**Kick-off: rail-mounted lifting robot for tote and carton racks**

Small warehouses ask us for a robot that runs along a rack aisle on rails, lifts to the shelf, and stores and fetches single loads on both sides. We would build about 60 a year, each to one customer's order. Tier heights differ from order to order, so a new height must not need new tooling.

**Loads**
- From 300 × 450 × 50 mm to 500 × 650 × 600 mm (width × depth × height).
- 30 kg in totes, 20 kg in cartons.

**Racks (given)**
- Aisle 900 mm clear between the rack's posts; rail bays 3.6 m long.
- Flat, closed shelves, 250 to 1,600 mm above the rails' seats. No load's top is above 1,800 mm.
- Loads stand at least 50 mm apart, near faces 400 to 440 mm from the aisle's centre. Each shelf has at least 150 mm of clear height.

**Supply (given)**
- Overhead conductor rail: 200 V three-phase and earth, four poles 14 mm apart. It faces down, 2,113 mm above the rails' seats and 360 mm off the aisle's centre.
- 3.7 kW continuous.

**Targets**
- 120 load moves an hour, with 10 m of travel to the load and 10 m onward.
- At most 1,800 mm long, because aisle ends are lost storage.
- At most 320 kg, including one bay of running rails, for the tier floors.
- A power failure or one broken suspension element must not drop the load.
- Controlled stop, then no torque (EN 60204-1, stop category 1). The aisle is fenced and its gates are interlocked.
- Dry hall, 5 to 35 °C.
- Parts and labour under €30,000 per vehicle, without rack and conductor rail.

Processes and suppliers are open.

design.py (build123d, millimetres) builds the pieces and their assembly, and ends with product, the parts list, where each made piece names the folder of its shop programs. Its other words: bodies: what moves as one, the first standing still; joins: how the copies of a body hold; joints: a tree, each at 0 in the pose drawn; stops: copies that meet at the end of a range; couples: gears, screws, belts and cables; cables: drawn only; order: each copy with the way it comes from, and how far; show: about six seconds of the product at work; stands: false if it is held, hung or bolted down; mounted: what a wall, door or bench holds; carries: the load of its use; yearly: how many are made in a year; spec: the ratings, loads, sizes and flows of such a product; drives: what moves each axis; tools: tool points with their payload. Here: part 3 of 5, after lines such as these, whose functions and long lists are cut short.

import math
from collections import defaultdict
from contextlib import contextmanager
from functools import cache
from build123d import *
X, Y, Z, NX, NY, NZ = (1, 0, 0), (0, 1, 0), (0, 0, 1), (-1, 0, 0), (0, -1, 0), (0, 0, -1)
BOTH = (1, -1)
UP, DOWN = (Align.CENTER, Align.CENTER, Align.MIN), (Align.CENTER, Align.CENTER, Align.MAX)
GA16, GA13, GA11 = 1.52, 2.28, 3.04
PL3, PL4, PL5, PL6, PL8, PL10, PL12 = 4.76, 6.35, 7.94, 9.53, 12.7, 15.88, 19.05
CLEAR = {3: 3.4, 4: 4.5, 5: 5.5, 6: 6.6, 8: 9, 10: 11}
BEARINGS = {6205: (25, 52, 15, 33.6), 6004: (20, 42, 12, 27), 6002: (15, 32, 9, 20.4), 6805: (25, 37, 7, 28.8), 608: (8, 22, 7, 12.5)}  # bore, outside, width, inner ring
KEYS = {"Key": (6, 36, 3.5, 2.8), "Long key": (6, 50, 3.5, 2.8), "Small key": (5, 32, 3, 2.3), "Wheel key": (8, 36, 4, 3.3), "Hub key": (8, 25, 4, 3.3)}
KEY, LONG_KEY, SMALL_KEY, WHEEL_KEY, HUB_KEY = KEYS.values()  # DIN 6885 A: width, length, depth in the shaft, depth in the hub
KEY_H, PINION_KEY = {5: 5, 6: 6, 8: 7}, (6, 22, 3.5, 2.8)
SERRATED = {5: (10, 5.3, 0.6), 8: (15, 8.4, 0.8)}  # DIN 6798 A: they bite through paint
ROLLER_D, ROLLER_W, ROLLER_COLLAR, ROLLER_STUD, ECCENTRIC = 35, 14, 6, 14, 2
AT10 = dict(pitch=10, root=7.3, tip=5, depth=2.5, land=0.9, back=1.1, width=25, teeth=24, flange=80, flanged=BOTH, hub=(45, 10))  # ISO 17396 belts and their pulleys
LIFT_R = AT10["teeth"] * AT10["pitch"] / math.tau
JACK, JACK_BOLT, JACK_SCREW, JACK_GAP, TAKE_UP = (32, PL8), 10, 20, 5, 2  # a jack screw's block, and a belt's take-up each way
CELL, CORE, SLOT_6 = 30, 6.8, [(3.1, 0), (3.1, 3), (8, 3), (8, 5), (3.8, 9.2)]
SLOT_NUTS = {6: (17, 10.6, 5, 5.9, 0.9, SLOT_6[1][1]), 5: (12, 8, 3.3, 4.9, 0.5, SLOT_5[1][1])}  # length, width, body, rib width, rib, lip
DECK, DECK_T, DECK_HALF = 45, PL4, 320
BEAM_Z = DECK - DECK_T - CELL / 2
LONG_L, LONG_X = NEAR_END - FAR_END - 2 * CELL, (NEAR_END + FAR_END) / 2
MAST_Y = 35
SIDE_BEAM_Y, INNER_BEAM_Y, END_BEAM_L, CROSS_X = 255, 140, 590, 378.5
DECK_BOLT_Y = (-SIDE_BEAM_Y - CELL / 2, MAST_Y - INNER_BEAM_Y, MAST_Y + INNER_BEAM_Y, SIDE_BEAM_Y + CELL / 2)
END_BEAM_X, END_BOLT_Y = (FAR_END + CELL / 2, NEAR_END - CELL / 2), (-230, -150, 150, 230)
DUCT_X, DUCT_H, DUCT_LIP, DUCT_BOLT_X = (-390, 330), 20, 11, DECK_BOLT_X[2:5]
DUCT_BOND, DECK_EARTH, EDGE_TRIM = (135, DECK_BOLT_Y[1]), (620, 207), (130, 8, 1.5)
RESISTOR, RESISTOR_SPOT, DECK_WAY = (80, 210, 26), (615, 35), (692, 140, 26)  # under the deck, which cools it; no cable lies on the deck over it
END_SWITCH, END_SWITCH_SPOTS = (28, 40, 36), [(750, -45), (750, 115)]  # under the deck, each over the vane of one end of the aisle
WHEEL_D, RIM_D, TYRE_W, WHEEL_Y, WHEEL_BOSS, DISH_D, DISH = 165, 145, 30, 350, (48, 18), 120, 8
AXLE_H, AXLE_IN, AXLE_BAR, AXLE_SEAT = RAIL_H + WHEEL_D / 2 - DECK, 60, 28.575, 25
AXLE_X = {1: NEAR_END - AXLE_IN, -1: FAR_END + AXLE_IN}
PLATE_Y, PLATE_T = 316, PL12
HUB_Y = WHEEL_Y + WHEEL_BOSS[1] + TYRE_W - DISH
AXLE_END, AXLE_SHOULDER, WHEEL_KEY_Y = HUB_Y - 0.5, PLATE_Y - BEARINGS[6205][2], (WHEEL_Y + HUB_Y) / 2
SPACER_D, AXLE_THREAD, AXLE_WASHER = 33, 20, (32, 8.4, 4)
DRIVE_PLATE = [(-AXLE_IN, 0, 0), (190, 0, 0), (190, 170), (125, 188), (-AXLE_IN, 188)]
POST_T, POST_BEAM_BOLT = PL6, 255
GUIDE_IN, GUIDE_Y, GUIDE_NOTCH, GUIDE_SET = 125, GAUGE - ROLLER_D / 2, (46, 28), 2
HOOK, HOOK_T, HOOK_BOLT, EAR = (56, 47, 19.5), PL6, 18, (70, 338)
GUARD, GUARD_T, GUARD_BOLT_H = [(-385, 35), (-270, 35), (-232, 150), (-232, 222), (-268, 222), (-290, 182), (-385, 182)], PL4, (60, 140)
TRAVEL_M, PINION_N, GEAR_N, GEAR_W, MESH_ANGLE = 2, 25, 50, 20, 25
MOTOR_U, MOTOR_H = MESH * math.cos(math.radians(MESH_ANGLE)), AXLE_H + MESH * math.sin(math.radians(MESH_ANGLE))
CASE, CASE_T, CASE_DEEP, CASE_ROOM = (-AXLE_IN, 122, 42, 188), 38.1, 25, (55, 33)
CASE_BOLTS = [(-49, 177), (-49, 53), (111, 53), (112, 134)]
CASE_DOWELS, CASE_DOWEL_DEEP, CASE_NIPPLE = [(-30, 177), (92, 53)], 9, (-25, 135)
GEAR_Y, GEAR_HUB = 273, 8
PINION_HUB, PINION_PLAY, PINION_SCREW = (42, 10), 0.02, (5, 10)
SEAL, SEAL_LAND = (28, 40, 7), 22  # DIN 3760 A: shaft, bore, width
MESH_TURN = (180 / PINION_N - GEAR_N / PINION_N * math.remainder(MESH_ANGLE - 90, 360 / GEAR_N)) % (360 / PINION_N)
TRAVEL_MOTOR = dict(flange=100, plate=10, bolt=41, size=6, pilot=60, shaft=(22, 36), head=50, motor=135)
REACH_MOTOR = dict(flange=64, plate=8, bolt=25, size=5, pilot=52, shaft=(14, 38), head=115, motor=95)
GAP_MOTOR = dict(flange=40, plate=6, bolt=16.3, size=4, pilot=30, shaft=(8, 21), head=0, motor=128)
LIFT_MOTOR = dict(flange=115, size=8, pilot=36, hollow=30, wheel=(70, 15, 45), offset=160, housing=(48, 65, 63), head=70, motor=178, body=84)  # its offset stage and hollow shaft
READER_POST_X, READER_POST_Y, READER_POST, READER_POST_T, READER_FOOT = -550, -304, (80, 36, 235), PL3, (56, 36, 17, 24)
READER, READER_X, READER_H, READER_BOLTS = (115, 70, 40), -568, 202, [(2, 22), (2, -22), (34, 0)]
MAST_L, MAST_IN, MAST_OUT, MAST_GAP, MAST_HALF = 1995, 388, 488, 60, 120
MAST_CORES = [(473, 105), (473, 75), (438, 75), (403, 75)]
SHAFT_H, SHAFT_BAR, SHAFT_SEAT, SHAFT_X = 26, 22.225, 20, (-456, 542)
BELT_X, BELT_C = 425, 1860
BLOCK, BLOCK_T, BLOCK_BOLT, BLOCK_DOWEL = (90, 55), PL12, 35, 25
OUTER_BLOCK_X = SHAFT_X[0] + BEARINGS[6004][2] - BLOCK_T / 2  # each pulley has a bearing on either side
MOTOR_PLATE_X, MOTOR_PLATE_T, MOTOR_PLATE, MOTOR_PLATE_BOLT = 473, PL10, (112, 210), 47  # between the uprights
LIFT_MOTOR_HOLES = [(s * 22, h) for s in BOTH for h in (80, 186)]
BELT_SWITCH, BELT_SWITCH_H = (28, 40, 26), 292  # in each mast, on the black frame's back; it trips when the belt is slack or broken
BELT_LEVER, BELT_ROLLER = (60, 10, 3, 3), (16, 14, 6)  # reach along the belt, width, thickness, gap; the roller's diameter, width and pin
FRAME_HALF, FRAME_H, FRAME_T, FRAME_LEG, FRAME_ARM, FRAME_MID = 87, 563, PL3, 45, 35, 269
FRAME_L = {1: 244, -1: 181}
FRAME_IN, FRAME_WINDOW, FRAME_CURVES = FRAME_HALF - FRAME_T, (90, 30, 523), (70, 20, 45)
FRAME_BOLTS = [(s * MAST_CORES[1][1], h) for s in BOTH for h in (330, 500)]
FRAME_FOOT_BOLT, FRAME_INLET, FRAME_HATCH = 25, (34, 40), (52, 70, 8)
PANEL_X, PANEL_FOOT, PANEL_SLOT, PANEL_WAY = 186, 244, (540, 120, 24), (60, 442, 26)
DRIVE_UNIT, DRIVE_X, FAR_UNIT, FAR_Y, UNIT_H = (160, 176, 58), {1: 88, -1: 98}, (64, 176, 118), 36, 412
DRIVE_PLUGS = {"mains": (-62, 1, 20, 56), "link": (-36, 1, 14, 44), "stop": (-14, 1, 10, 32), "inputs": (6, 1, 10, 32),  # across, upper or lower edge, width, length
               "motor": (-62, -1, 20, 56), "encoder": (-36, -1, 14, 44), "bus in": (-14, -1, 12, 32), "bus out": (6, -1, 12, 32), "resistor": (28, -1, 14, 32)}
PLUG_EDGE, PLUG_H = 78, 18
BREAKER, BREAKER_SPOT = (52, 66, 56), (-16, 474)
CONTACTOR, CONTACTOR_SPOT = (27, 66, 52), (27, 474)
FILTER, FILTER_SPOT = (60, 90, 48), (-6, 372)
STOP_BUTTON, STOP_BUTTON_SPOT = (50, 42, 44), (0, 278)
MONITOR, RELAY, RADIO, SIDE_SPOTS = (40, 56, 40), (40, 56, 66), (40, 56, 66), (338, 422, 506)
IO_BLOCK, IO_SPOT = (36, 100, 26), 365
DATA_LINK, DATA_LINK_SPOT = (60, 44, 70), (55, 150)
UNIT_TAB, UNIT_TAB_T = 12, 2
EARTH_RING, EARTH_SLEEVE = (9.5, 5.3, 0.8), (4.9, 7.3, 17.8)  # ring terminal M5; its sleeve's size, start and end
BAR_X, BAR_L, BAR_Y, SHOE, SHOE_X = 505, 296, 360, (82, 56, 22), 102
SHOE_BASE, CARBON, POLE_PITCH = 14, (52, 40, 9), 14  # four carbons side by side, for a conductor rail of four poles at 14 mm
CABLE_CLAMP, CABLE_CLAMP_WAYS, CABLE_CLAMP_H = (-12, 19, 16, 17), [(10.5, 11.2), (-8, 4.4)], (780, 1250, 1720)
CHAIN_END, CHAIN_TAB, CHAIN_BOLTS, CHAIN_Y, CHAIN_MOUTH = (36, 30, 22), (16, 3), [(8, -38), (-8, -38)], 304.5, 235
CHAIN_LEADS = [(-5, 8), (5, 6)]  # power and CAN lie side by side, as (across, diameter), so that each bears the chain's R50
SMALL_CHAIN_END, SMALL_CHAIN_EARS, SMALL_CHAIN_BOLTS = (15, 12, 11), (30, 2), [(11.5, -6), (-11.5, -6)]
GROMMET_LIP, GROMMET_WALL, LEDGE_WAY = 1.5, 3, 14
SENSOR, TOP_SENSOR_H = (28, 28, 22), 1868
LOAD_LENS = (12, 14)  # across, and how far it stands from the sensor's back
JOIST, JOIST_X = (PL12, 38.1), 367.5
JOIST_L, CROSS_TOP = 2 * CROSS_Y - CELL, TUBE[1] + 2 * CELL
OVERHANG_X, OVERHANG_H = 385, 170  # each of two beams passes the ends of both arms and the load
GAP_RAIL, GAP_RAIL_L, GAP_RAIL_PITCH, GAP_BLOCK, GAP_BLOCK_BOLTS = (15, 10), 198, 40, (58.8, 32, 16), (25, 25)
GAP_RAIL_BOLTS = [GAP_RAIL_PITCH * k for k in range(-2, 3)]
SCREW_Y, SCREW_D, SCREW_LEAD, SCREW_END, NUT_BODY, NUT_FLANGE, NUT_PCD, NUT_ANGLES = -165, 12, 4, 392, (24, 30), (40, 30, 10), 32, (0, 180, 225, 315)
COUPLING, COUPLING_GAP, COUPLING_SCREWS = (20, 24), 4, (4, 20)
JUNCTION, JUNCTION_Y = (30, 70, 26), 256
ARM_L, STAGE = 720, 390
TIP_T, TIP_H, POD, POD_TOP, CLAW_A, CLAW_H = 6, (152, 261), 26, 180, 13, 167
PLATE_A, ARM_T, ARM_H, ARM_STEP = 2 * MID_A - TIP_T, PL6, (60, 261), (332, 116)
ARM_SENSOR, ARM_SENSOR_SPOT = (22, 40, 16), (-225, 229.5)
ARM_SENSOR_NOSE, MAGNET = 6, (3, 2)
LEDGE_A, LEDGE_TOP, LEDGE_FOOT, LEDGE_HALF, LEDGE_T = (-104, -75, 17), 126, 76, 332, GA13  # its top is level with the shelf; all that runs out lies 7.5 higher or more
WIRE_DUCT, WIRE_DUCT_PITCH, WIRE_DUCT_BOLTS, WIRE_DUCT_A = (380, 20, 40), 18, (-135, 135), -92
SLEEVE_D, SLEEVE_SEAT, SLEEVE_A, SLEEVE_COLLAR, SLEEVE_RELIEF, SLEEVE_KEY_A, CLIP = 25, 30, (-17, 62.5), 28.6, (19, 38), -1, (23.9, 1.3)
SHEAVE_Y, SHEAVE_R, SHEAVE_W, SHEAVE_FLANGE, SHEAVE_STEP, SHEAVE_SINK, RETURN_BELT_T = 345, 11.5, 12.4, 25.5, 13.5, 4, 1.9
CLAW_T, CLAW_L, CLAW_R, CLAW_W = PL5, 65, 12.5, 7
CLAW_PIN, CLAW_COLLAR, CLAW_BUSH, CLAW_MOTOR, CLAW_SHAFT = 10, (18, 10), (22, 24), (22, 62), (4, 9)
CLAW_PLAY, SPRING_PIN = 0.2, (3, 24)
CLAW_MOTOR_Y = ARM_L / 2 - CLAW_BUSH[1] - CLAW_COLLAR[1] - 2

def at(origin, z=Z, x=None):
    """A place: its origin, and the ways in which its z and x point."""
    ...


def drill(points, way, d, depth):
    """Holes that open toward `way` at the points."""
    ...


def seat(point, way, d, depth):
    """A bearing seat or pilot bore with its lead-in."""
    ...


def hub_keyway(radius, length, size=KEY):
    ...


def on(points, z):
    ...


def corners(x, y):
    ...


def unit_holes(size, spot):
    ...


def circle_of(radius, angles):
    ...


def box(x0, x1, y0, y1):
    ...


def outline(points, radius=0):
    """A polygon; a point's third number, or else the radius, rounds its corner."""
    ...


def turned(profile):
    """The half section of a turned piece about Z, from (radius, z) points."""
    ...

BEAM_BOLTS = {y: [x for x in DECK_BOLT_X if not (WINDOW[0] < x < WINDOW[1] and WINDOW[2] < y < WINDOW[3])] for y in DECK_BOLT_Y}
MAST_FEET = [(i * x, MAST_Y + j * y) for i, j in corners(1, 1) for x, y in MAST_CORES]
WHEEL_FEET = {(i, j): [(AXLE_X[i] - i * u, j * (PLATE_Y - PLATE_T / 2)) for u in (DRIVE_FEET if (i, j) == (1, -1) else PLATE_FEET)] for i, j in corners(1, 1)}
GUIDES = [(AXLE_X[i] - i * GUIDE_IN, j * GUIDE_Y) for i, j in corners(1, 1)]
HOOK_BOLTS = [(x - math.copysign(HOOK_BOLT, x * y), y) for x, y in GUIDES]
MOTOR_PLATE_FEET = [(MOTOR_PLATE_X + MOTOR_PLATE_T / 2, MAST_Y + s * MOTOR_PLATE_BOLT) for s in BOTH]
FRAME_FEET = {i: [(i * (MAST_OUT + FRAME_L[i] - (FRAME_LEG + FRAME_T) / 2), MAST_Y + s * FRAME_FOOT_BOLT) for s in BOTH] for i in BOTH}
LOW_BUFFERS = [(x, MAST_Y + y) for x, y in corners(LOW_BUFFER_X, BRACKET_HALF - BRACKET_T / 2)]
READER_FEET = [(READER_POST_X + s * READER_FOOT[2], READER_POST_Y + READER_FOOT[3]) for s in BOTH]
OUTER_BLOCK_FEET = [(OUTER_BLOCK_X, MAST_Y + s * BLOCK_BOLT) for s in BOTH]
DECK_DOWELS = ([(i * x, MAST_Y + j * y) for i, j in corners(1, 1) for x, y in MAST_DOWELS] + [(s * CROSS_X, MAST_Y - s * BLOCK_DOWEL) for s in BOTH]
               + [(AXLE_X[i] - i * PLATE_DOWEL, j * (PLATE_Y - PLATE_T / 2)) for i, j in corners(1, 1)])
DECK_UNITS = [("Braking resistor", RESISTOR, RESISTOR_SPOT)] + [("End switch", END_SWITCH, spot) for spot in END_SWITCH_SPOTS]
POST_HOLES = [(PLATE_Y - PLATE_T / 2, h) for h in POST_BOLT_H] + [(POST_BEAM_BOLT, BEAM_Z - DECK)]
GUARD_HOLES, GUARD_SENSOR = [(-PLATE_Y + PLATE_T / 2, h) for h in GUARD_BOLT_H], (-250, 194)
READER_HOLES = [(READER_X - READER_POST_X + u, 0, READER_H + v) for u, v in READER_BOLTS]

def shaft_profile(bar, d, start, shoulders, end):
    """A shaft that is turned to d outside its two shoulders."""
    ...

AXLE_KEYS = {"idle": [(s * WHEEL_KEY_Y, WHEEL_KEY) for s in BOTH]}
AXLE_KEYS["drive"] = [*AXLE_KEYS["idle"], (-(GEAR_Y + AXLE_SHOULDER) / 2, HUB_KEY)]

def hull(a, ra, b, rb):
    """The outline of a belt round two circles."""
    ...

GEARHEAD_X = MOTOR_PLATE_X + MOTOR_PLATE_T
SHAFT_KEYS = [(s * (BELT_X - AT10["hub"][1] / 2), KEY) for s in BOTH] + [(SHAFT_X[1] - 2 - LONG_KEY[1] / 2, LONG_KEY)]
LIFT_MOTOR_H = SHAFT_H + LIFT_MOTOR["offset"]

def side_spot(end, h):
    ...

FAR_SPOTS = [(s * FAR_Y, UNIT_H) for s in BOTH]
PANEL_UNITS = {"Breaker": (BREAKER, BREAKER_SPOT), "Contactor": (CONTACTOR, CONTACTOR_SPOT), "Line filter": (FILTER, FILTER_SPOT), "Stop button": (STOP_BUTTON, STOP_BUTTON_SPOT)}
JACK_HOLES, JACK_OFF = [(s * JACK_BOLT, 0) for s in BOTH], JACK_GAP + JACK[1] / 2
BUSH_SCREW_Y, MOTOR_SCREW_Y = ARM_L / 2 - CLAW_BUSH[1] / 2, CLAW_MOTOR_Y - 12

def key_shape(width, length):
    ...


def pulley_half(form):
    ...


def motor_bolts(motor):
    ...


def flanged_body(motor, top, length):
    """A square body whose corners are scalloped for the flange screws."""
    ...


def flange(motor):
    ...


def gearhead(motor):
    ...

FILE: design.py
def motor_case(motor, ribs):
    """Stator, brake and encoder cap, with the power and encoder sockets on +Y."""
    w, top, length = motor["flange"], -motor["head"], motor["motor"]
    with BuildPart() as case:
        flanged_body(motor, top, 0.8 * length)
        with Locations((0, 0, top - 0.8 * length)):
            Cylinder(0.44 * w, 0.2 * length, align=DOWN)
        chamfer(case.edges().filter_by(GeomType.CIRCLE).sort_by(Axis.Z)[0], 0.05 * w)
        with Locations(*[(s * w / 2, k * w / 6, top - 0.4 * length) for s in BOTH for k in ribs]):
            Box(0.08 * w, 0.05 * w, 0.66 * length, mode=Mode.SUBTRACT)
        with Locations((0, w / 2, top - 0.66 * length)):
            Box(0.42 * w, 0.24 * w, 0.22 * length)
        if not motor["head"]:
            flange(motor)
            drill([(0, 0, 2.5)], Z, motor["shaft"][0] + 0.1, 22.6)
    return case.part


def output_shaft(motor, key_at=None, key=PINION_KEY):
    d, length = motor["shaft"]
    with BuildPart() as shaft:
        revolve(turned([(0, -20), (d / 2, -20), (d / 2, length - 0.5), (d / 2 - 0.5, length), (0, length)]))
        if key_at:
            add(at((d / 2 - key[2], 0, key_at), X, Z) * key_shape(key[0], key[1] - 2))
    return shaft.part


@cache
def make_travel_gearhead():
    return gearhead(TRAVEL_MOTOR)


@cache
def make_travel_motor():
    return motor_case(TRAVEL_MOTOR, (-1, 0, 1))


@cache
def make_travel_output():
    return output_shaft(TRAVEL_MOTOR, 25)


@cache
def make_reach_gearhead():
    return gearhead(REACH_MOTOR)


@cache
def make_reach_motor():
    return motor_case(REACH_MOTOR, (-0.5, 0.5))


@cache
def make_reach_output():
    return output_shaft(REACH_MOTOR, 21, SMALL_KEY)


@cache
def make_gap_motor():
    return motor_case(GAP_MOTOR, (0,))


@cache
def make_gap_rotor():
    return output_shaft(GAP_MOTOR)


GEARHEAD_THREADS = [(h - LIFT_MOTOR_H, y, LIFT_MOTOR["housing"][2]) for y, h in LIFT_MOTOR_HOLES]


@cache
def make_lift_gearhead():
    """A planetary stage on the motor's axis, and an offset stage down to the hollow shaft, which lies along -X."""
    m = LIFT_MOTOR
    low, high, t = m["housing"]
    with BuildPart() as head:
        Cylinder(m["flange"] / 2, m["head"], align=DOWN)
        chamfer(head.edges().filter_by(GeomType.CIRCLE).sort_by(Axis.Z)[0], 6)
        extrude(hull((0, 0), high, (-m["offset"], 0), low), amount=t, dir=Z)
        with Locations((-m["offset"], 0, t)):
            Cylinder(m["pilot"] / 2, 3, align=UP)
        drill(GEARHEAD_THREADS, Z, m["size"], 18)
        drill([(-m["offset"], 0, t + 3)], Z, m["hollow"] + 0.1, t + 3)
        d, start, end = m["wheel"]
        drill([(-m["offset"], 0, end + 0.05)], Z, d + 1, end - start + 0.1)
    return head.part


@cache
def make_lift_motor():
    m = LIFT_MOTOR
    with BuildPart() as case:
        with BuildSketch(Plane.XY.offset(-m["head"])):
            RectangleRounded(m["body"], m["body"], 16)
        extrude(amount=-0.68 * m["motor"])
        with Locations((0, 0, -m["head"])):
            Cylinder(m["body"] / 2 - 1, m["motor"], align=DOWN)
        chamfer(case.edges().filter_by(GeomType.CIRCLE).sort_by(Axis.Z)[0], 3)
        with Locations((m["body"] / 2, 0, -m["head"] - 0.5 * m["motor"])):  # sockets
            Box(28, 36, 40)
    return case.part


@cache
def make_lift_output():
    """The hollow shaft with its gear wheel; the gearhead's own bearings locate it."""
    length, (d, start, end) = LIFT_MOTOR["housing"][2] + 2, LIFT_MOTOR["wheel"]
    with BuildPart() as shaft:
        Cylinder(LIFT_MOTOR["hollow"] / 2, length, align=UP)
        with Locations((0, 0, start)):
            Cylinder(d / 2, end - start, align=UP)
        seat((0, 0, length), Z, SHAFT_SEAT + 0.02, length)
        hub_keyway(SHAFT_SEAT / 2, length, LONG_KEY)
    return shaft.part


@cache
def make_claw_motor():
    d, length = CLAW_MOTOR
    with BuildPart() as case:
        Cylinder(d / 2, length - 8, align=DOWN)
        Cylinder(d / 2 - 2, length, align=DOWN)
        drill([(0, 0, 0)], Z, CLAW_SHAFT[0] + 0.06, 8.05)
    return case.part


@cache
def make_claw_motor_shaft():
    with BuildPart() as shaft:
        revolve(turned(box(0, CLAW_SHAFT[0] / 2, -8, CLAW_SHAFT[1])))
    return shaft.part


def rail_profile(play):
    w, h = GAP_RAIL[0] / 2 + play, GAP_RAIL[1]
    half = [(w, 0), (w, 0.45 * h), (w - 1.2, 0.58 * h), (w - 1.2, 0.68 * h), (w, 0.8 * h), (w, h + play)]
    return Plane.YZ * outline(half + [(-y, z) for y, z in half[::-1]])


@cache
def make_gap_rail():
    with BuildPart() as rail:
        extrude(rail_profile(0), amount=GAP_RAIL_L / 2, both=True)
        with Locations(*[(x, 0, GAP_RAIL[1]) for x in GAP_RAIL_BOLTS]):
            CounterBoreHole(1.75, 3, 4.5)
    return rail.part


GAP_BLOCK_HOLES = corners(GAP_BLOCK_BOLTS[0] / 2, GAP_BLOCK_BOLTS[1] / 2)


@cache
def make_gap_block():
    length, w, h = GAP_BLOCK
    with BuildPart() as block:
        with Locations((0, 0, 4)):
            Box(length - 15.4, w, h - 4, align=UP)
            Box(length, w - 1, h - 4.6, align=UP)
        extrude(rail_profile(0.05), amount=length, both=True, mode=Mode.SUBTRACT)
        drill(on(GAP_BLOCK_HOLES, h), Z, 3, 5)
    return block.part


JOIST_IN = JOIST_X - JOIST[0] / 2


@cache
def make_gap_screw():
    bore, _, width, _ = BEARINGS[608]
    with BuildPart() as screw:
        revolve(turned(shaft_profile(SCREW_D, bore, -SCREW_END, (-JOIST_IN, JOIST_IN), JOIST_IN + width + 2)))
    return screw.part


@cache
def make_ball_nut():
    d, flats, t = NUT_FLANGE
    with BuildPart() as nut:
        Cylinder(d / 2, t, align=UP)
        Box(d, flats, t, align=UP, mode=Mode.INTERSECT)
        Cylinder(NUT_BODY[0] / 2, t + NUT_BODY[1], align=UP)
        Hole(SCREW_D / 2 + 0.05)
        drill(on(circle_of(NUT_PCD / 2, (0, 45, 135, 180, 225, 315)), t), Z, CLEAR[4], t)
    return nut.part


@cache
def make_coupling():
    d, length = COUPLING
    with BuildPart() as coupling:
        revolve(turned([(4, 0), (d / 2, 0), (d / 2, 8), (d / 2 - 1.5, 8), (d / 2 - 1.5, length - 8), (d / 2, length - 8), (d / 2, length), (4, length)]))
        drill([(0, -d / 2, z) for z in COUPLING_SCREWS], NY, 3, d / 2)
    return coupling.part


SHEAVE_Z = 0.8


@cache
def make_sheave():
    """A plain flanged idler; the belt's teeth run on it."""
    rim, flange, low, top = SHEAVE_R - 1, SHEAVE_FLANGE / 2, SHEAVE_Z, SHEAVE_Z + SHEAVE_W
    with BuildPart() as sheave:
        revolve(turned([(5.03, low), (flange, low), (flange, low + 0.9), (rim, low + 0.9), (rim, top - 0.9), (flange, top - 0.9), (flange, top), (6.03, top), (6.03, top - 1.05), (5.03, top - 1.05)]))
    return sheave.part


@cache
def make_sheave_sleeve():
    low, top = SHEAVE_Z - 0.05, SHEAVE_Z + SHEAVE_W
    with BuildPart() as sleeve:
        revolve(turned([(2.1, 0), (6, 0), (6, low), (5, low), (5, top - 1), (6, top - 1), (6, top), (4, top), (4, top - SHEAVE_SINK), (2.1, top - SHEAVE_SINK)]))
    return sleeve.part


def housed(size, vents=0, plugs=(), recess=None):
    """An electrical unit on two tabs. Plugs are (across, height, width, length) on its front."""
    w, h, d = size
    with BuildPart() as unit:
        extrude(outline(box(-w / 2, w / 2, -h / 2, h / 2), 2), amount=d)
        Box(min(w - 4, 30), h + 2 * UNIT_TAB, UNIT_TAB_T, align=UP)
        drill(on(unit_holes(size, (0, 0)), UNIT_TAB_T), Z, CLEAR[4], UNIT_TAB_T)
        if vents:
            with Locations(*[(s * w / 2, 0, d * (k + 1) / (vents + 3)) for s in BOTH for k in range(vents)]):
                Box(6, 0.8 * h, d / (vents + 3) / 2, mode=Mode.SUBTRACT)
        for x, y, a, b in plugs:
            with Locations((x, y, d)):
                Box(a, b, 7, align=UP)
        if recess:
            with Locations((*recess[:2], d)):
                Box(*recess[2:], 3, mode=Mode.SUBTRACT)
    return unit.part


@cache
def make_servo_drive():
    """A flat unit with its plugs in two rows on the front, and cooling slots through its upper and lower edge."""
    w, h, d = DRIVE_UNIT
    with BuildPart() as unit:
        add(housed(DRIVE_UNIT, recess=(45, 58, 36, 18)))
        for u, edge, width, length in DRIVE_PLUGS.values():
            with Locations((u, edge * (PLUG_EDGE - length / 2), d)):
                Box(width, length, PLUG_H, align=UP)
        with Locations(*[(0, s * h / 2, 0.6 * d) for s in BOTH]), GridLocations(10, 1, 14, 1):
            Box(5, 8, 0.6 * d, mode=Mode.SUBTRACT)
    return unit.part


@cache
def make_power_supply():
    return housed(FAR_UNIT, 5, [(0, 72, 44, 12), (0, -72, 44, 12)])


@cache
def make_controller():
    return housed(FAR_UNIT, 2, [(-16, -20, 12, 100), (14, -50, 16, 34)], (10, 50, 30, 40))


@cache
def make_breaker():
    return housed(BREAKER, 0, [(0, 0, 46, 14)])


@cache
def make_contactor():
    return housed(CONTACTOR, 0, [(0, 0, 20, 30)])


@cache
def make_line_filter():
    return housed(FILTER, 0, [(0, -38, 48, 9)])


@cache
def make_stop_button():
    with BuildPart() as button:
        add(housed(STOP_BUTTON))
        d = STOP_BUTTON[2]
        revolve(turned([(0, d), (11, d), (11, d + 10), (20, d + 10), (20, d + 22, 8), (0, d + 22)]))
    return button.part


@cache
def make_braking_resistor():
    return housed(RESISTOR, 3)


@cache
def make_speed_monitor():
    return housed(MONITOR, 0, [(0, 20, 32, 9), (0, -20, 32, 9)])


@cache
def make_end_switch():
    return housed(END_SWITCH)


@cache
def make_belt_switch():
    """Its sprung lever holds a roller on the back of the belt's free strand."""
    (reach, w, t, gap), (d, wide, pin), front = BELT_LEVER, BELT_ROLLER, BELT_SWITCH[2]
    tip, belt = (reach, LIFT_R + AT10["back"] + d / 2), MAST_OUT - BELT_X
    with BuildPart() as switch:
        add(housed(BELT_SWITCH))
        Cylinder(pin / 2, front + gap, align=UP)
        extrude(Plane.XY.offset(front + gap) * hull((0, 0), w / 2, tip, w / 2), amount=t, dir=Z)
        with Locations((*tip, front + gap)):
            Cylinder(pin / 2, belt - front - gap, align=UP)
        with Locations((*tip, belt)):
            Cylinder(d / 2, wide)
    return switch.part


@cache
def make_safety_relay():
    return housed(RELAY, 0, [(0, 20, 32, 9), (0, -20, 32, 9)])


@cache
def make_radio():
    return housed(RADIO, 0, [(0, 12, 12, 12)], (0, -12, 24, 12))


@cache
def make_io_block():
    return housed(IO_BLOCK, 0, [(0, y, 13, 13) for y in (-33, -11, 11, 33)])


@cache
def make_junction_box():
    return housed(JUNCTION, 0, [(0, y, 13, 13) for y in (-22, 0, 22)])


@cache
def make_data_link():
    with BuildPart() as link:
        add(housed(DATA_LINK, 1, [(0, 0, 24, 24)]))
        drill([(-DATA_LINK[0] / 2, 0, 0.7 * DATA_LINK[2])], NX, 26, 1)  # the lens looks along the aisle
    return link.part


@cache
def make_limit_sensor():
    return housed(SENSOR, recess=(0, 0, 16, 16))


@cache
def make_load_sensor():
    """It sits on the front tube's inner side and looks up, where the shortest load covers it from either rack."""
    with BuildPart() as sensor:
        add(housed(SENSOR))
        drill([(SENSOR[0] / 2, 0, LOAD_LENS[1])], X, LOAD_LENS[0], 1)
    return sensor.part


@cache
def make_arm_sensor():
    """Its nose reaches through the arm plate, to the magnet in the middle stage."""
    with BuildPart() as sensor:
        add(housed(ARM_SENSOR, recess=(0, 6, 10, 14)))
        Cylinder(ARM_SENSOR_NOSE / 2, ARM_T + 1, align=DOWN)
    return sensor.part


@cache
def make_top_sensor():
    with BuildPart() as sensor:
        add(housed(SENSOR))
        Cylinder(5, 56, align=UP)
    return sensor.part


READER_WINDOW = (-16, -6, 30, 30)


@cache
def make_position_reader():
    w, h, d = READER
    with BuildPart() as reader:
        extrude(outline(box(-w / 2, w / 2, -h / 2, h / 2), 10), amount=d)
        chamfer(reader.edges().group_by(Axis.Z)[-1], 3)
        with Locations((*READER_WINDOW[:2], d)):
            Box(*READER_WINDOW[2:], 2, align=DOWN, mode=Mode.SUBTRACT)
        drill(on(READER_BOLTS, 0), NZ, 5, 10)
    return reader.part


@cache
def make_reader_window():
    with BuildPart() as window:
        with Locations((*READER_WINDOW[:2], READER[2])):
            Box(*READER_WINDOW[2:], 2, align=DOWN)
    return window.part


def stalk(top):
    """A sensor on one screw. Its upper part stands off, so that the arm's foot passes behind it."""
    with BuildPart() as sensor:
        extrude(Plane.YZ * outline([(-10, 0), (13, 0), (13, 4), (top, 4), (top, 18), (-10, 18)], 1), amount=8, both=True)
        drill([(0, 0, 18)], Z, CLEAR[5], 18)
        drill([(0, 0, 18)], Z, 9.5, 9)
    return sensor.part

@cache
def make_shelf_sensor():
    with BuildPart() as sensor:
        add(stalk(78))
        drill([(0, 62, 18)], Z, 10, 1)
    return sensor.part


@cache
def make_overhang_sensor():
    lens = OVERHANG_H - CROSS_TOP + CELL / 2
    with BuildPart() as sensor:
        add(stalk(lens + 10))
        drill([(8, lens, 11)], X, 9, 1)
    return sensor.part


@cache
def make_sensor_plug():
    with BuildPart() as plug:
        with Locations(at((0, -10, 10), NY)):
            Cylinder(7, 34, align=UP)
            Cylinder(4.5, 44, align=UP)
    return plug.part


SHOE_HOLES = [(s * 33, s * CELL / 2) for s in BOTH]


@cache
def make_collector_shoe():
    """L1, L2, L3 and earth each have a sprung carbon, on a track of its own."""
    (length, w, h), (foot, face, wide) = SHOE, CARBON
    with BuildPart() as shoe:
        Box(length, w, SHOE_BASE, align=UP)
        for k in range(4):
            extrude(Plane.XZ.offset((k - 1.5) * POLE_PITCH) * outline([(-foot / 2, SHOE_BASE), (foot / 2, SHOE_BASE), (face / 2, h), (-face / 2, h)]), amount=wide / 2, both=True)
        with Locations(*on(SHOE_HOLES, SHOE_BASE)):
            CounterBoreHole(CLEAR[6] / 2, 5.5, SHOE_BASE - 8)
    return shoe.part


@cache
def make_chain_end():
    """The chain leaves along +Y; a comb inside grips its cables."""
    (w, length, h), (tab, t) = CHAIN_END, CHAIN_TAB
    with BuildPart() as end:
        extrude(outline(box(-w / 2, w / 2, -length - tab, 0), 2), amount=t)
        extrude(outline(box(-w / 2, w / 2, -length, 0), 2), amount=h)
        drill([(u, 0, h / 2) for u, _ in CHAIN_LEADS], Y, max(d for _, d in CHAIN_LEADS) + 0.2, length)
        drill(on(CHAIN_BOLTS, t), Z, CLEAR[4], t)
    return end.part


@cache
def make_small_chain_end():
    (w, length, h), (ears, t) = SMALL_CHAIN_END, SMALL_CHAIN_EARS
    with BuildPart() as end:
        extrude(outline(box(-ears / 2, ears / 2, -length, 0), 2), amount=t)
        extrude(outline(box(-w / 2, w / 2, -length, 0)), amount=h)
        drill([(0, 0, h / 2)], Y, 5.6, length)
        drill(on(SMALL_CHAIN_BOLTS, t), Z, CLEAR[3], t)
    return end.part


@cache
def make_edge_trim():
    """The sheet lies on +X, its middle at z = 0."""
    length, deep, wall = EDGE_TRIM
    t = GA16 / 2
    with BuildPart() as trim:
        extrude(Plane.XZ * outline([(0, -t), (0, t), (deep, t), (deep, t + wall), (-wall, t + wall, 1), (-wall, -t - wall, 1), (deep, -t - wall), (deep, -t)]), amount=length / 2, both=True)
    return trim.part


@cache
def make_cable_clamp():
    start, end, w, h = CABLE_CLAMP
    with BuildPart() as clamp:
        extrude(outline(box(start, end, -w / 2, w / 2), 2), amount=h)
        drill([(0, 0, h)], Z, CLEAR[5], h)
        for x, d in CABLE_CLAMP_WAYS:
            drill([(x, w / 2, h / 2)], Y, d, w)
    return clamp.part


def grommet(hole, t):
    r, lip, bore = hole / 2, GROMMET_LIP, hole / 2 - GROMMET_WALL
    with BuildPart() as ring:
        revolve(turned([(bore, -lip, 1), (r + 1, -lip, 0.8), (r + 1, 0), (r, 0), (r, t), (r + 1, t), (r + 1, t + lip, 0.8), (bore, t + lip, 1)]))
    return ring.part


@cache
def make_frame_grommet():
    return grommet(FRAME_INLET[1], FRAME_T)


@cache
def make_ledge_grommet():
    return grommet(LEDGE_WAY, LEDGE_T)


@cache
def make_panel_grommet():
    return grommet(PANEL_WAY[2], FRAME_T)


@cache
def make_deck_grommet():
    return grommet(DECK_WAY[2], DECK_T)


def edge_grommet(length, w, r):
    """It lines a cut-out with round corners in a frame's plate."""
    with BuildPart() as trim:
        for z, t, more in ((-GROMMET_LIP, GROMMET_LIP, 1), (0, FRAME_T, 0), (FRAME_T, GROMMET_LIP, 1)):
            with BuildSketch(Plane.XY.offset(z)):
                for grown, mode in ((more, Mode.ADD), (-GROMMET_WALL, Mode.SUBTRACT)):
                    if 2 * r < w:
                        RectangleRounded(length + 2 * grown, w + 2 * grown, r + grown, mode=mode)
                    else:
                        SlotCenterToCenter(length - w, w + 2 * grown, mode=mode)
            extrude(amount=t)
    return trim.part


@cache
def make_mains_grommet():
    _, length, w = PANEL_SLOT
    return edge_grommet(length, w, w / 2)


@cache
def make_hatch_grommet():
    _, w, r = FRAME_HATCH
    return edge_grommet(w, w, r)


@cache
def make_wiring_duct():
    length, w, h = WIRE_DUCT
    with BuildPart() as duct:
        Box(length, w, h, align=UP)
        with Locations((0, 0, 2)):
            Box(length, w - 3, h, align=UP, mode=Mode.SUBTRACT)
        with Locations((0, 0, 4)), GridLocations(WIRE_DUCT_PITCH, 1, length // WIRE_DUCT_PITCH, 1):
            Box(7, w, h - 9, align=UP, mode=Mode.SUBTRACT)
        drill([(x, 0, 2) for x in WIRE_DUCT_BOLTS], Z, CLEAR[4], 2)
    return duct.part


# ---------------------------------------------------------------- Where each copy goes, in the order of assembly

PLACES, BODIES, STEPS, SLOTS = defaultdict(list), defaultdict(list), [[]], {}
JOINS, JOINTS, STOPS, COUPLES, DRIVES = [], [], [], [], []
HERE = Location()


def spot(place, point=(0, 0, 0)):
    return [round(v, 4) for v in (place * Pos(point)).position]


def way_of(place, way=Z):
    return [round(a - b, 4) for a, b in zip(spot(place, way), spot(place))]


def new(piece, body, place):
    PLACES[piece].append(place)
    BODIES[body].append(name := f"{piece}-{len(PLACES[piece])}")
    return name


def step(copies, way=None, travel=40, **more):
    STEPS[-1].append({"put": copies, **({"from": list(way), "travel": travel} if way else {}), **more})
    return copies


def put(piece, body, place, way=None, travel=40, **more):
    return step([new(piece, body, place)], way, travel, **more)[0]


def put_unit(parts, place, way=None, travel=40):
    """The parts of one bought unit, as (piece, body)."""
    return step([new(piece, body, place) for piece, body in parts], way, travel)


def wind(piece, body, place):
    """An open belt, threaded round its pulleys."""
    STEPS[-1].append({"put": [name := new(piece, body, place)], "in_place": "wound"})
    return name


@contextmanager
def group(name, way=None, travel=40, **more):
    """What is built aside first, and then put in as one."""
    STEPS.append([])
    yield
    steps = STEPS.pop()
    STEPS[-1].append({"group": name, "steps": steps})
    step(["@" + name], way, travel, **more)


def screws(kind, d, length, body, place, points, way, travel=None, **more):
    """Screws whose heads bear at the points of a place, and come from `way`."""
    return step([new(f"{kind} screw M{d}x{length}", body, place * at(p, way)) for p in points], way_of(place, way), travel or length + 2, **more)


def profile(piece, body, place, length, way=None, travel=40):
    """A slotted profile, with a step in which its nuts slide in from the end. A sprung ball keeps each where it is set; the ball is not drawn"""
    with group(f"{piece} {len(PLACES[piece]) + 1} with nuts".lower(), way, travel):
        name = put(piece, body, place)
        SLOTS[name] = (step([], way_of(place), length + 20), way_of(place), 5 if piece in ("Top tie", "Collector boom") else 6)
    return name


def slot_screws(kind, d, length, body, place, points, way, grip, beam):
    nuts, along, slot = SLOTS[beam]
    for p in points:
        nuts.append(new(f"Slot {slot} nut M{d}", body, at(spot(place * at(p, way), (0, 0, -grip - SLOT_NUTS[slot][5])), way_of(place, way), along)))
    return screws(kind, d, length, body, place, points, way)


def joint(kind, name, on_body, place, way=Z, **more):
    """A joint that has the name of the body which it moves."""
    JOINTS.append({"name": name, "type": kind, "on": on_body, "moves": more.pop("moves", name), "at": spot(place), "axis": way_of(place, way), **more})
    return name


def couple(follows, drive, between, **more):
    COUPLES.append({"follows": follows, "drive": drive, "between": between, **more})


def bearing(number, fixed, moving, place, housing, way=NZ):
    """A ball bearing that is pressed into its housing; its width lies along the place's z."""
    # Shafts are drawn at the bore's nominal size; the light press on them comes from the bore's minus tolerance
    outer, inner = put_unit([(f"Bearing {number} outer ring", fixed), (f"Bearing {number} inner ring", moving)], place, way_of(place, way), 110)
    JOINS.append([outer, housing, "press"])
    return inner


def key(body, shaft, z, radius, size=KEY):
    piece = next(name for name, known in KEYS.items() if known == size)
    return put(piece, body, shaft * at((radius - size[2], 0, z), X, Z), way_of(shaft, X), 10)


def pulley_screw(form, bore, body, place):
    length = 6 if bore == SLEEVE_SEAT else 10
    screws("Set", 5, length, body, place, [(0, bore / 2 + length, pulley_half(form) + form["hub"][1] / 2)], Y)


def fit_pulley(piece, form, bore, body, place, way, travel):
    name = put(piece, body, place, way, travel)
    pulley_screw(form, bore, body, place)
    return name


def fit_jack(body, place):
    """Its screw pushes on what lies along the place's y."""
    put("Jack block", body, place, way_of(place), 20)
    screws("Cap", 4, 20, body, place, on(JACK_HOLES, JACK[1]), Z)
    screws("Set", 5, JACK_SCREW, body, place, [(0, JACK_OFF - JACK_SCREW, JACK[1] / 2)], NY)


def fit_chain_end(body, place):
    put("Chain end", body, place, way_of(place), 20)
    screws("Button", 4, 6, body, place, on(CHAIN_BOLTS, CHAIN_TAB[1]), Z)


def fit_small_chain_end(body, place):
    put("Small chain end", body, place, way_of(place), 20)
    screws("Button", 3, 5, body, place, on(SMALL_CHAIN_BOLTS, SMALL_CHAIN_EARS[1]), Z)


def fit_earth(place):
    put("Earth terminal", "chassis", place, Z, 10)
    screws("Button", 5, 8, "chassis", place, [(0, 0, EARTH_RING[2])], Z)


def fit_unit(piece, size, body, place, *moves):
    """The moves lead out of the place, along its own axes."""
    name = put(piece, body, place, path=[way_of(place, move) for move in moves or [(0, 0, 20)]])
    screws("Button", 4, 6, body, place, on(unit_holes(size, (0, 0)), UNIT_TAB_T), Z)
    return name


def fit_roller(on_body, hole):
    name, place = f"roller {len(PLACES['Roller']) + 1}", hole * Pos(ECCENTRIC, 0, 0)
    put_unit([("Roller stud", on_body), ("Roller", name)], place, way_of(place), ROLLER_STUD + 4)
    joint("hinge", name, on_body, place * Pos(0, 0, ROLLER_COLLAR + ROLLER_W / 2))


def upright_name(end, side):
    return f"Upright-{corners(1, 1).index((end, side)) + 1}"


def lay_chassis():
    deck = Pos(0, 0, DECK - DECK_T)
    plate = put("Deck", "chassis", deck)
    JOINS.extend([dowel, plate, "press"] for dowel in step([new("Dowel", "chassis", deck * Pos(x, y, 0)) for x, y in DECK_DOWELS], Z, 10))
    put("Deck grommet", "chassis", deck * Pos(*DECK_WAY[:2], 0), Z, 10)
    fit_earth(at((*DECK_EARTH, DECK), Z, NX))
    for piece, size, place in DECK_UNITS:
        fit_unit(piece, size, "chassis", deck * at((*place, 0), NZ))
    beams = {y: profile("Side beam", "chassis", at((LONG_X, math.copysign(SIDE_BEAM_Y, y), BEAM_Z), X), LONG_L, NZ) if abs(y) > SIDE_BEAM_Y else
             profile("Inner beam", "chassis", at((LONG_X, y, BEAM_Z), X), LONG_L, NZ) for y in DECK_BOLT_Y}
    ends = {x: profile("End beam", "chassis", at((x, 0, BEAM_Z), Y), END_BEAM_L, NZ) for x in END_BEAM_X}
    crosses = {s: profile("Mast beam", "chassis", at((s * CROSS_X, MAST_Y, BEAM_Z), Y), 2 * INNER_BEAM_Y, NZ) for s in BOTH}
    with group("deck duct", Z):
        duct = put("Deck duct", "chassis", Pos(0, 0, DECK))
        for x, inward in zip(DUCT_X, (X, NX)):
            place = at((x, sum(DECK_BOLT_Y[:2]) / 2, DECK + DUCT_H - GA16 / 2), Z, inward)
            JOINS.append([put("Edge trim", "chassis", place, way_of(place, NX), 12), duct, "glue"])
    put("Serrated washer M5", "chassis", bond := Pos(*DUCT_BOND, DECK + GA16), Z, 10)
    screws("Button", 5, 8, "chassis", bond, [(0, 0, SERRATED[5][2])], Z)
    for y, row in BEAM_BOLTS.items():
        ducted = [x for x in row if y in DECK_BOLT_Y[:2] and x in DUCT_BOLT_X]
        slot_screws("Button", 6, 14, "chassis", deck, [(x, y, DECK_T) for x in row if x not in ducted], Z, DECK_T, beams[y])
        slot_screws("Button", 6, 16, "chassis", deck, [(x, y, DECK_T + GA16) for x in ducted], Z, DECK_T + GA16, beams[y])
    for x, name in ends.items():
        slot_screws("Button", 6, 14, "chassis", deck, [(x, y, DECK_T) for y in END_BOLT_Y], Z, DECK_T, name)
    for i, j in corners(1, 1):
        profile("Upright", "chassis", at((i * MAST_OUT, MAST_Y + j * MAST_GAP, DECK + MAST_L / 2), (0, 0, i * j), (i, 0, 0)), MAST_L, Z)
    bonded = MAST_FEET[::len(MAST_CORES)]  # one screw of each upright earths it
    step([new("Serrated washer M8", "chassis", deck * at(p, NZ)) for p in on(bonded, 0)], NZ, 10)
    screws("Cap", 8, 25, "chassis", deck, [(*p, -SERRATED[8][2] * (p in bonded)) for p in MAST_FEET], NZ)
    for x, y in LOW_BUFFERS:
        put("Buffer", "chassis", Pos(x, y, DECK), Z)
    return deck, ends, crosses


def lay_lift_drive(deck, crosses):
    here = lambda x, h=SHAFT_H, way=X: at((x, MAST_Y, DECK + h), way, Z)
    shaft, pulleys, back = here(0), {}, GEARHEAD_X + LIFT_MOTOR["housing"][2]

    def fit_block(x):
        s = math.copysign(1, x)
        block = at((x + s * BLOCK_T / 2, MAST_Y, DECK), (-s, 0, 0), (0, -s, 0))
        with group(f"bearing block {len(PLACES['Bearing block']) + 1}", (s, 0, 0), 200):
            housing = put("Bearing block", "chassis", block)
            JOINS.append([bearing(6004, "chassis", "lift shaft", block * at((0, SHAFT_H, BLOCK_T), NZ), housing), name, "press"])

    with group("lift shaft", Z, MAST_L + 90):
        name = put("Lift shaft", "lift shaft", shaft)
        for s, (z, size) in zip(BOTH, SHAFT_KEYS):
            fit_block(s * CROSS_X)
            key("lift shaft", shaft, z, SHAFT_SEAT / 2, size)
            pulleys[s * BELT_X] = fit_pulley("Lift pulley", AT10, SHAFT_SEAT, "lift shaft", here(s * BELT_X, way=(-s, 0, 0)), (s, 0, 0), 170)
        fit_block(OUTER_BLOCK_X)
        plate = at((GEARHEAD_X, MAST_Y, DECK), NX, NY)
        with group("lift motor plate", X, 90):
            housing = put("Lift motor plate", "chassis", plate)
            JOINS.append([bearing(6004, "chassis", "lift shaft", plate * at((0, SHAFT_H, MOTOR_PLATE_T), NZ), housing), name, "press"])
        key("lift shaft", shaft, SHAFT_KEYS[2][0], SHAFT_SEAT / 2, LONG_KEY)
        face = here(back, LIFT_MOTOR_H, NX)
        parts = step([new("Lift gearhead", "chassis", face), new("Lift motor", "chassis", face), new("Lift output", "lift shaft", here(back, way=NX))], X, 70)
        screws("Cap", 8, 30, "chassis", plate, on(LIFT_MOTOR_HOLES, MOTOR_PLATE_T), Z)
    for s in BOTH:
        slot_screws("Cap", 6, 70, "chassis", HERE, [(s * CROSS_X, MAST_Y + j * BLOCK_BOLT, DECK + BLOCK[1]) for j in BOTH], Z, BLOCK[1] + DECK_T, crosses[s])
    screws("Cap", 6, 70, "chassis", deck, on(OUTER_BLOCK_FEET, DECK_T + BLOCK[1]), Z)
    step([new("Nut M6", "chassis", deck * at(p, NZ)) for p in on(OUTER_BLOCK_FEET, 0)], NZ, 12)
    screws("Cap", 8, 20, "chassis", deck, on(MOTOR_PLATE_FEET, 0), NZ)
    joint("hinge", "lift shaft", "chassis", shaft)
    # 1.5 kW, 4.8 N m, through 12:1 at 93 % onto pulleys of 38.2 mm radius; the current is limited to 2,100 N.
    # The braked gearmotor sits on the shaft itself, and either lift belt (4,200 N) holds the loaded carriage (900 N) alone; a switch at each belt then stops the lift.
    DRIVES.append({"joint": "lift", "by": parts[1:], "rated": 1400, "peak": 2100, "speed": 1000, "brake": True})
    return here, pulleys


def lay_frame(end, deck):
    which, length, t = "Near" if end > 0 else "Far", FRAME_L[end], FRAME_T
    frame = at((end * MAST_OUT, MAST_Y, DECK), Z, (end, 0, 0))
    across, foot = lambda x: frame * at((x, 0, 0), X), frame * Pos(length - (FRAME_LEG + t) / 2, 0, 0)
    with group(f"{which} frame".lower(), (end, 0, 0), 340):
        sides = [put(f"{which} frame side", "chassis", frame * at((0, FRAME_HALF, 0), NY))]
        plates = [put("Frame back", "chassis", across(0), way_of(frame, NY)), put("Frame end", "chassis", across(length - t), way_of(frame, NY)),
                  put("Frame foot", "chassis", foot, way_of(frame, NY))]
        if end > 0:
            plates.append(put("Switch panel", "chassis", across(PANEL_X), NY))
            wall = put("Drive wall", "chassis", frame * at((0, t / 2, 0), NY), NY, 100)
            JOINS.extend([wall, plate, "weld"] for plate in (plates[0], plates[-1]))
        sides.append(put(f"{which} frame side", "chassis", frame * at((0, -FRAME_IN, 0), NY), way_of(frame, NY)))
        top = put(f"{which} frame top", "chassis", frame * Pos(0, 0, FRAME_H - t), Z)
        JOINS.extend([side, plate, "weld"] for side in sides for plate in [*plates, top])
        fit_earth(foot * Pos(0, 0, PL6))
        fit_unit("Belt switch", BELT_SWITCH, "chassis", frame * at((0, 0, BELT_SWITCH_H), NX, (0, 0, end)))
    screws("Cap", 8, 16, "chassis", deck, on(FRAME_FEET[end], 0), NZ)
    for j in BOTH:
        slot_screws("Button", 6, 12, "chassis", across(0), [(y, h, t) for y, h in FRAME_BOLTS if y * j > 0], Z, t, upright_name(end, j * end))
    outside = lambda h: frame * at((side_spot(end, h)[0], end * FRAME_HALF, h), (0, end, 0), NX)
    if end > 0:
        for j, x in DRIVE_X.items():
            fit_unit("Servo drive", DRIVE_UNIT, "chassis", frame * at((x, j * t / 2, UNIT_H), (0, j, 0), (-j, 0, 0)), (0, 0, 100))
        put("Hatch grommet", "chassis", frame * Pos(FRAME_HATCH[0], 0, FRAME_H - t), Z, 10)
        put("Mains grommet", "chassis", across(PANEL_X) * Pos(0, PANEL_SLOT[0], 0), X, 10)
        put("Panel grommet", "chassis", across(PANEL_X) * Pos(*PANEL_WAY[:2], 0), X, 10)
        for piece, (size, place) in PANEL_UNITS.items():
            fit_unit(piece, size, "chassis", across(PANEL_X + t) * Pos(*place, 0), (0, 0, 80))
        for piece, h in zip(("Speed monitor", "Safety relay", "Radio"), SIDE_SPOTS):
            fit_unit(piece, RELAY, "chassis", outside(h))
    else:
        for piece, (y, h) in zip(("Power supply", "Controller"), FAR_SPOTS):
            fit_unit(piece, FAR_UNIT, "chassis", across(t) * Pos(y, h, 0), (0, 0, 5), (math.copysign(100, y), 0, 0))
        fit_unit("IO block", IO_BLOCK, "chassis", outside(IO_SPOT))
        put("Frame grommet", "chassis", frame * Pos(FRAME_INLET[0], 0, FRAME_H - t), Z, 10)


def lay_axle(end, deck, end_beam):
    body, x, z = "drive axle" if end > 0 else "idle axle", AXLE_X[end], DECK + AXLE_H
    shaft = at((x, 0, z), Y, Z)
    plates = {j: at((x, j * (PLATE_Y - PLATE_T), DECK), (0, j, 0), (-j, 0, 0)) for j in BOTH}
    pieces = {(1, 1): "Link plate", (1, -1): "Drive plate", (-1, -1): "Wheel plate", (-1, 1): "Mirrored wheel plate"}
    with group(body, path=[[0, 0, GUIDE_NOTCH[1] - 4], [end * 300, 0, 0]]):
        name = put(body.capitalize(), body, shaft)
        if end > 0:
            case = plates[-1] * Pos(0, 0, -CASE_T)
            motor = case * Pos(-MOTOR_U, MOTOR_H, 0)
            rotor = motor * Rot(0, 0, MESH_TURN - MESH_ANGLE)
            with group("travel motor", NY, 180):
                housing = put("Gear case", "chassis", case)
                pins = step([new("Case dowel", "chassis", case * Pos(-u, h, CASE_T - CASE_DOWEL_DEEP)) for u, h in CASE_DOWELS], NY, 12)
                seal = put("Shaft seal", "chassis", case * Pos(0, AXLE_H, CASE_T - CASE_DEEP - SEAL[2] - 0.5), NY)
                JOINS.extend([part, housing, "press"] for part in (*pins, seal))
                put("Grease nipple", "chassis", case * at((-CASE_NIPPLE[0], CASE_NIPPLE[1], 0), NZ), Y, 10)
                with group("travel gearmotor with pinion", Y, 45):  # the pinion passes through the case's pilot bore
                    parts = step([new("Travel gearhead", "chassis", motor), new("Travel motor", "chassis", motor), new("Travel output", "travel motor", rotor)])
                    pinion = put("Motor pinion", "travel motor", teeth := rotor * Pos(0, 0, GEAR_Y - PLATE_Y + PLATE_T + CASE_T), NY)
                    screws("Set", *PINION_SCREW, "travel motor", teeth, [(0, TRAVEL_MOTOR["shaft"][0] / 2 + PINION_SCREW[1], -PINION_HUB[1] / 2)], Y)
                screws("Cap", 6, 20, "chassis", motor, on(motor_bolts(TRAVEL_MOTOR), -TRAVEL_MOTOR["plate"]), NZ)
            key(body, shaft, AXLE_KEYS["drive"][2][0], AXLE_SEAT / 2, HUB_KEY)
            gear = put("Axle gear", body, at((x, -GEAR_Y, z), NY, Z), NY, 130)
            JOINS.append([gear, name, "press"])
            joint("hinge", "travel motor", "chassis", motor * Pos(0, 0, 20), NZ)
            couple("travel motor", body, [pinion, gear], ratio=-GEAR_N / PINION_N)
            DRIVES.append({"joint": "travel", "by": parts[1:], "rated": 328, "peak": 985, "speed": 4300, "brake": True})
        for j, plate in plates.items():
            with group(f"{pieces[end, j]} with bearing".lower(), (0, j, 0), 110):
                housing = put(pieces[end, j], "chassis", plate)
                JOINS.append([bearing(6205, "chassis", body, plate * at((0, AXLE_H, PLATE_T), NZ), housing), name, "press"])
                if pieces[end, j] == "Link plate":
                    fit_unit("Data link", DATA_LINK, "chassis", plate * at((*DATA_LINK_SPOT, 0), NZ))
        if end > 0:
            screws("Cap", 6, 30, "chassis", plates[-1], [(-u, h, PLATE_T) for u, h in CASE_BOLTS], Z)
    screws("Cap", 8, 20, "chassis", deck, on(WHEEL_FEET[end, 1] + WHEEL_FEET[end, -1], 0), NZ)
    for j in BOTH:
        out = lambda y: at((x, j * y, z), (0, j, 0), Z)
        put("Wheel spacer", body, out(PLATE_Y), (0, j, 0), 90)
        key(body, shaft, j * WHEEL_KEY_Y, AXLE_SEAT / 2, WHEEL_KEY)
        with group(f"wheel {len(PLACES['Wheel']) + 1}", (0, j, 0)):
            JOINS.append([put("Wheel", body, out(WHEEL_Y)), tyre := put("Tyre", body, out(WHEEL_Y + WHEEL_BOSS[1]), (0, j, 0)), "glue"])
        put("Axle washer", body, out(HUB_Y), (0, j, 0), 15)
        JOINS.append([*screws("Button", 8, 20, body, out(HUB_Y), [(0, 0, AXLE_WASHER[2])], Z), name, "glue"])  # thread-locking compound
        post = at((x + end * AXLE_IN + (end - j) * POST_T / 2, 0, DECK), (j, 0, 0), (0, j, 0))
        put("Corner post", "chassis", post, (end, 0, 0))
        face, way = (POST_T, Z) if end == j else (0, NZ)
        screws("Button", 6, 20, "chassis", post, on(POST_HOLES[:2], face), way)
        slot_screws("Button", 6, 18, "chassis", post, on(POST_HOLES[2:], face), way, POST_T, end_beam)
    joint("hinge", body, "chassis", shaft)
    drive, ratio = ("travel", math.degrees(2 / WHEEL_D)) if end > 0 else ("drive axle", 1)
    couple(body, drive, [tyre, "Rail-2"], friction=True, planet=True, ratio=ratio)


def lay_running_gear(deck, ends):
    for (x, y), bolt in zip(GUIDES, HOOK_BOLTS):
        hook = at((x, y, DECK - DECK_T - HOOK_T / 2), Z if x > 0 else NZ, X if x * y > 0 else NX) * Pos(0, 0, -HOOK_T / 2)
        put("Hook", "chassis", hook, NZ)
        screws("Button", 6, 14, "chassis", deck, on([bolt], DECK_T), Z)
        fit_roller("chassis", Pos(x, y, DECK))
    for end, x in zip(BOTH, END_BEAM_X[::-1]):
        lay_axle(end, deck, ends[x])
    guard = at((AXLE_X[1] - DRIVE_PLATE[1][0] - GUARD_T, 0, DECK), X)
    put("Wheel guard", "chassis", guard, NX, 20)
    screws("Button", 6, 14, "chassis", guard, on(GUARD_HOLES, 0), NZ)
    fit_unit("Limit sensor", SENSOR, "chassis", guard * at((*GUARD_SENSOR, 0), NZ, NX))
    post = Pos(READER_POST_X, READER_POST_Y, DECK)
    put("Reader post", "chassis", post, Z)
    screws("Button", 6, 10, "chassis", deck, on(READER_FEET, DECK_T + READER_POST_T), Z)
    JOINS.append([*put_unit([("Position reader", "chassis"), ("Reader window", "chassis")], at((READER_X, READER_POST_Y, DECK + READER_H), NY), NY), "glue"])
    screws("Button", 5, 12, "chassis", post, [(x, READER_POST_T, h) for x, _, h in READER_HOLES], Y)


def lay_claw(arm, which, side, end):
    """The claw at one end of a tip stage; those toward +Y stand swung in."""
    tip, swung = f"{which} tip", side * end > 0
    body, finger = f"{which} {'back' if swung else 'front'} claw", NX if swung else Z
    along = lambda y, x=finger: arm * at((CLAW_A, end * y, CLAW_H), (0, end, 0), x)
    out = way_of(arm, (0, end, 0))
    with group(body + " drive", out, 110):
        motor = put_unit([("Claw motor", tip), ("Claw motor shaft", body)], along(CLAW_MOTOR_Y))
        pin = along(ARM_L / 2 - CLAW_BUSH[1] - CLAW_PLAY)
        put("Claw pin", body, pin, out, 15)
        screws("Set", 3, 6, body, pin, [(CLAW_SHAFT[0] / 2 + 6, 0, 4 - CLAW_COLLAR[1])], X)
        put("Claw bush", tip, along(ARM_L / 2 - CLAW_BUSH[1], NZ), out)
    screws("Sunk", 4, 8, tip, arm, [(CLAW_A, end * BUSH_SCREW_Y, TIP_H[0])], NZ)
    screws("Set", 4, 4, tip, arm, [(CLAW_A, end * MOTOR_SCREW_Y, TIP_H[0])], NZ)
    middle = arm * at((CLAW_A, end * (ARM_L / 2 + CLAW_PLAY + CLAW_T / 2), CLAW_H), Y, finger)
    claw = put("Claw", body, middle * Pos(0, 0, -CLAW_T / 2), out, 15)
    JOINS.append([put("Spring pin", body, middle * at((-SPRING_PIN[1] / 2, 0, 0), X), way_of(middle, NX), 28), claw, "press"])
    joint("hinge", body, tip, middle, NZ, range=[-90, 0] if swung else [0, 90])
    DRIVES.append({"joint": body, "by": motor, "rated": 0.5, "peak": 1, "speed": 330})
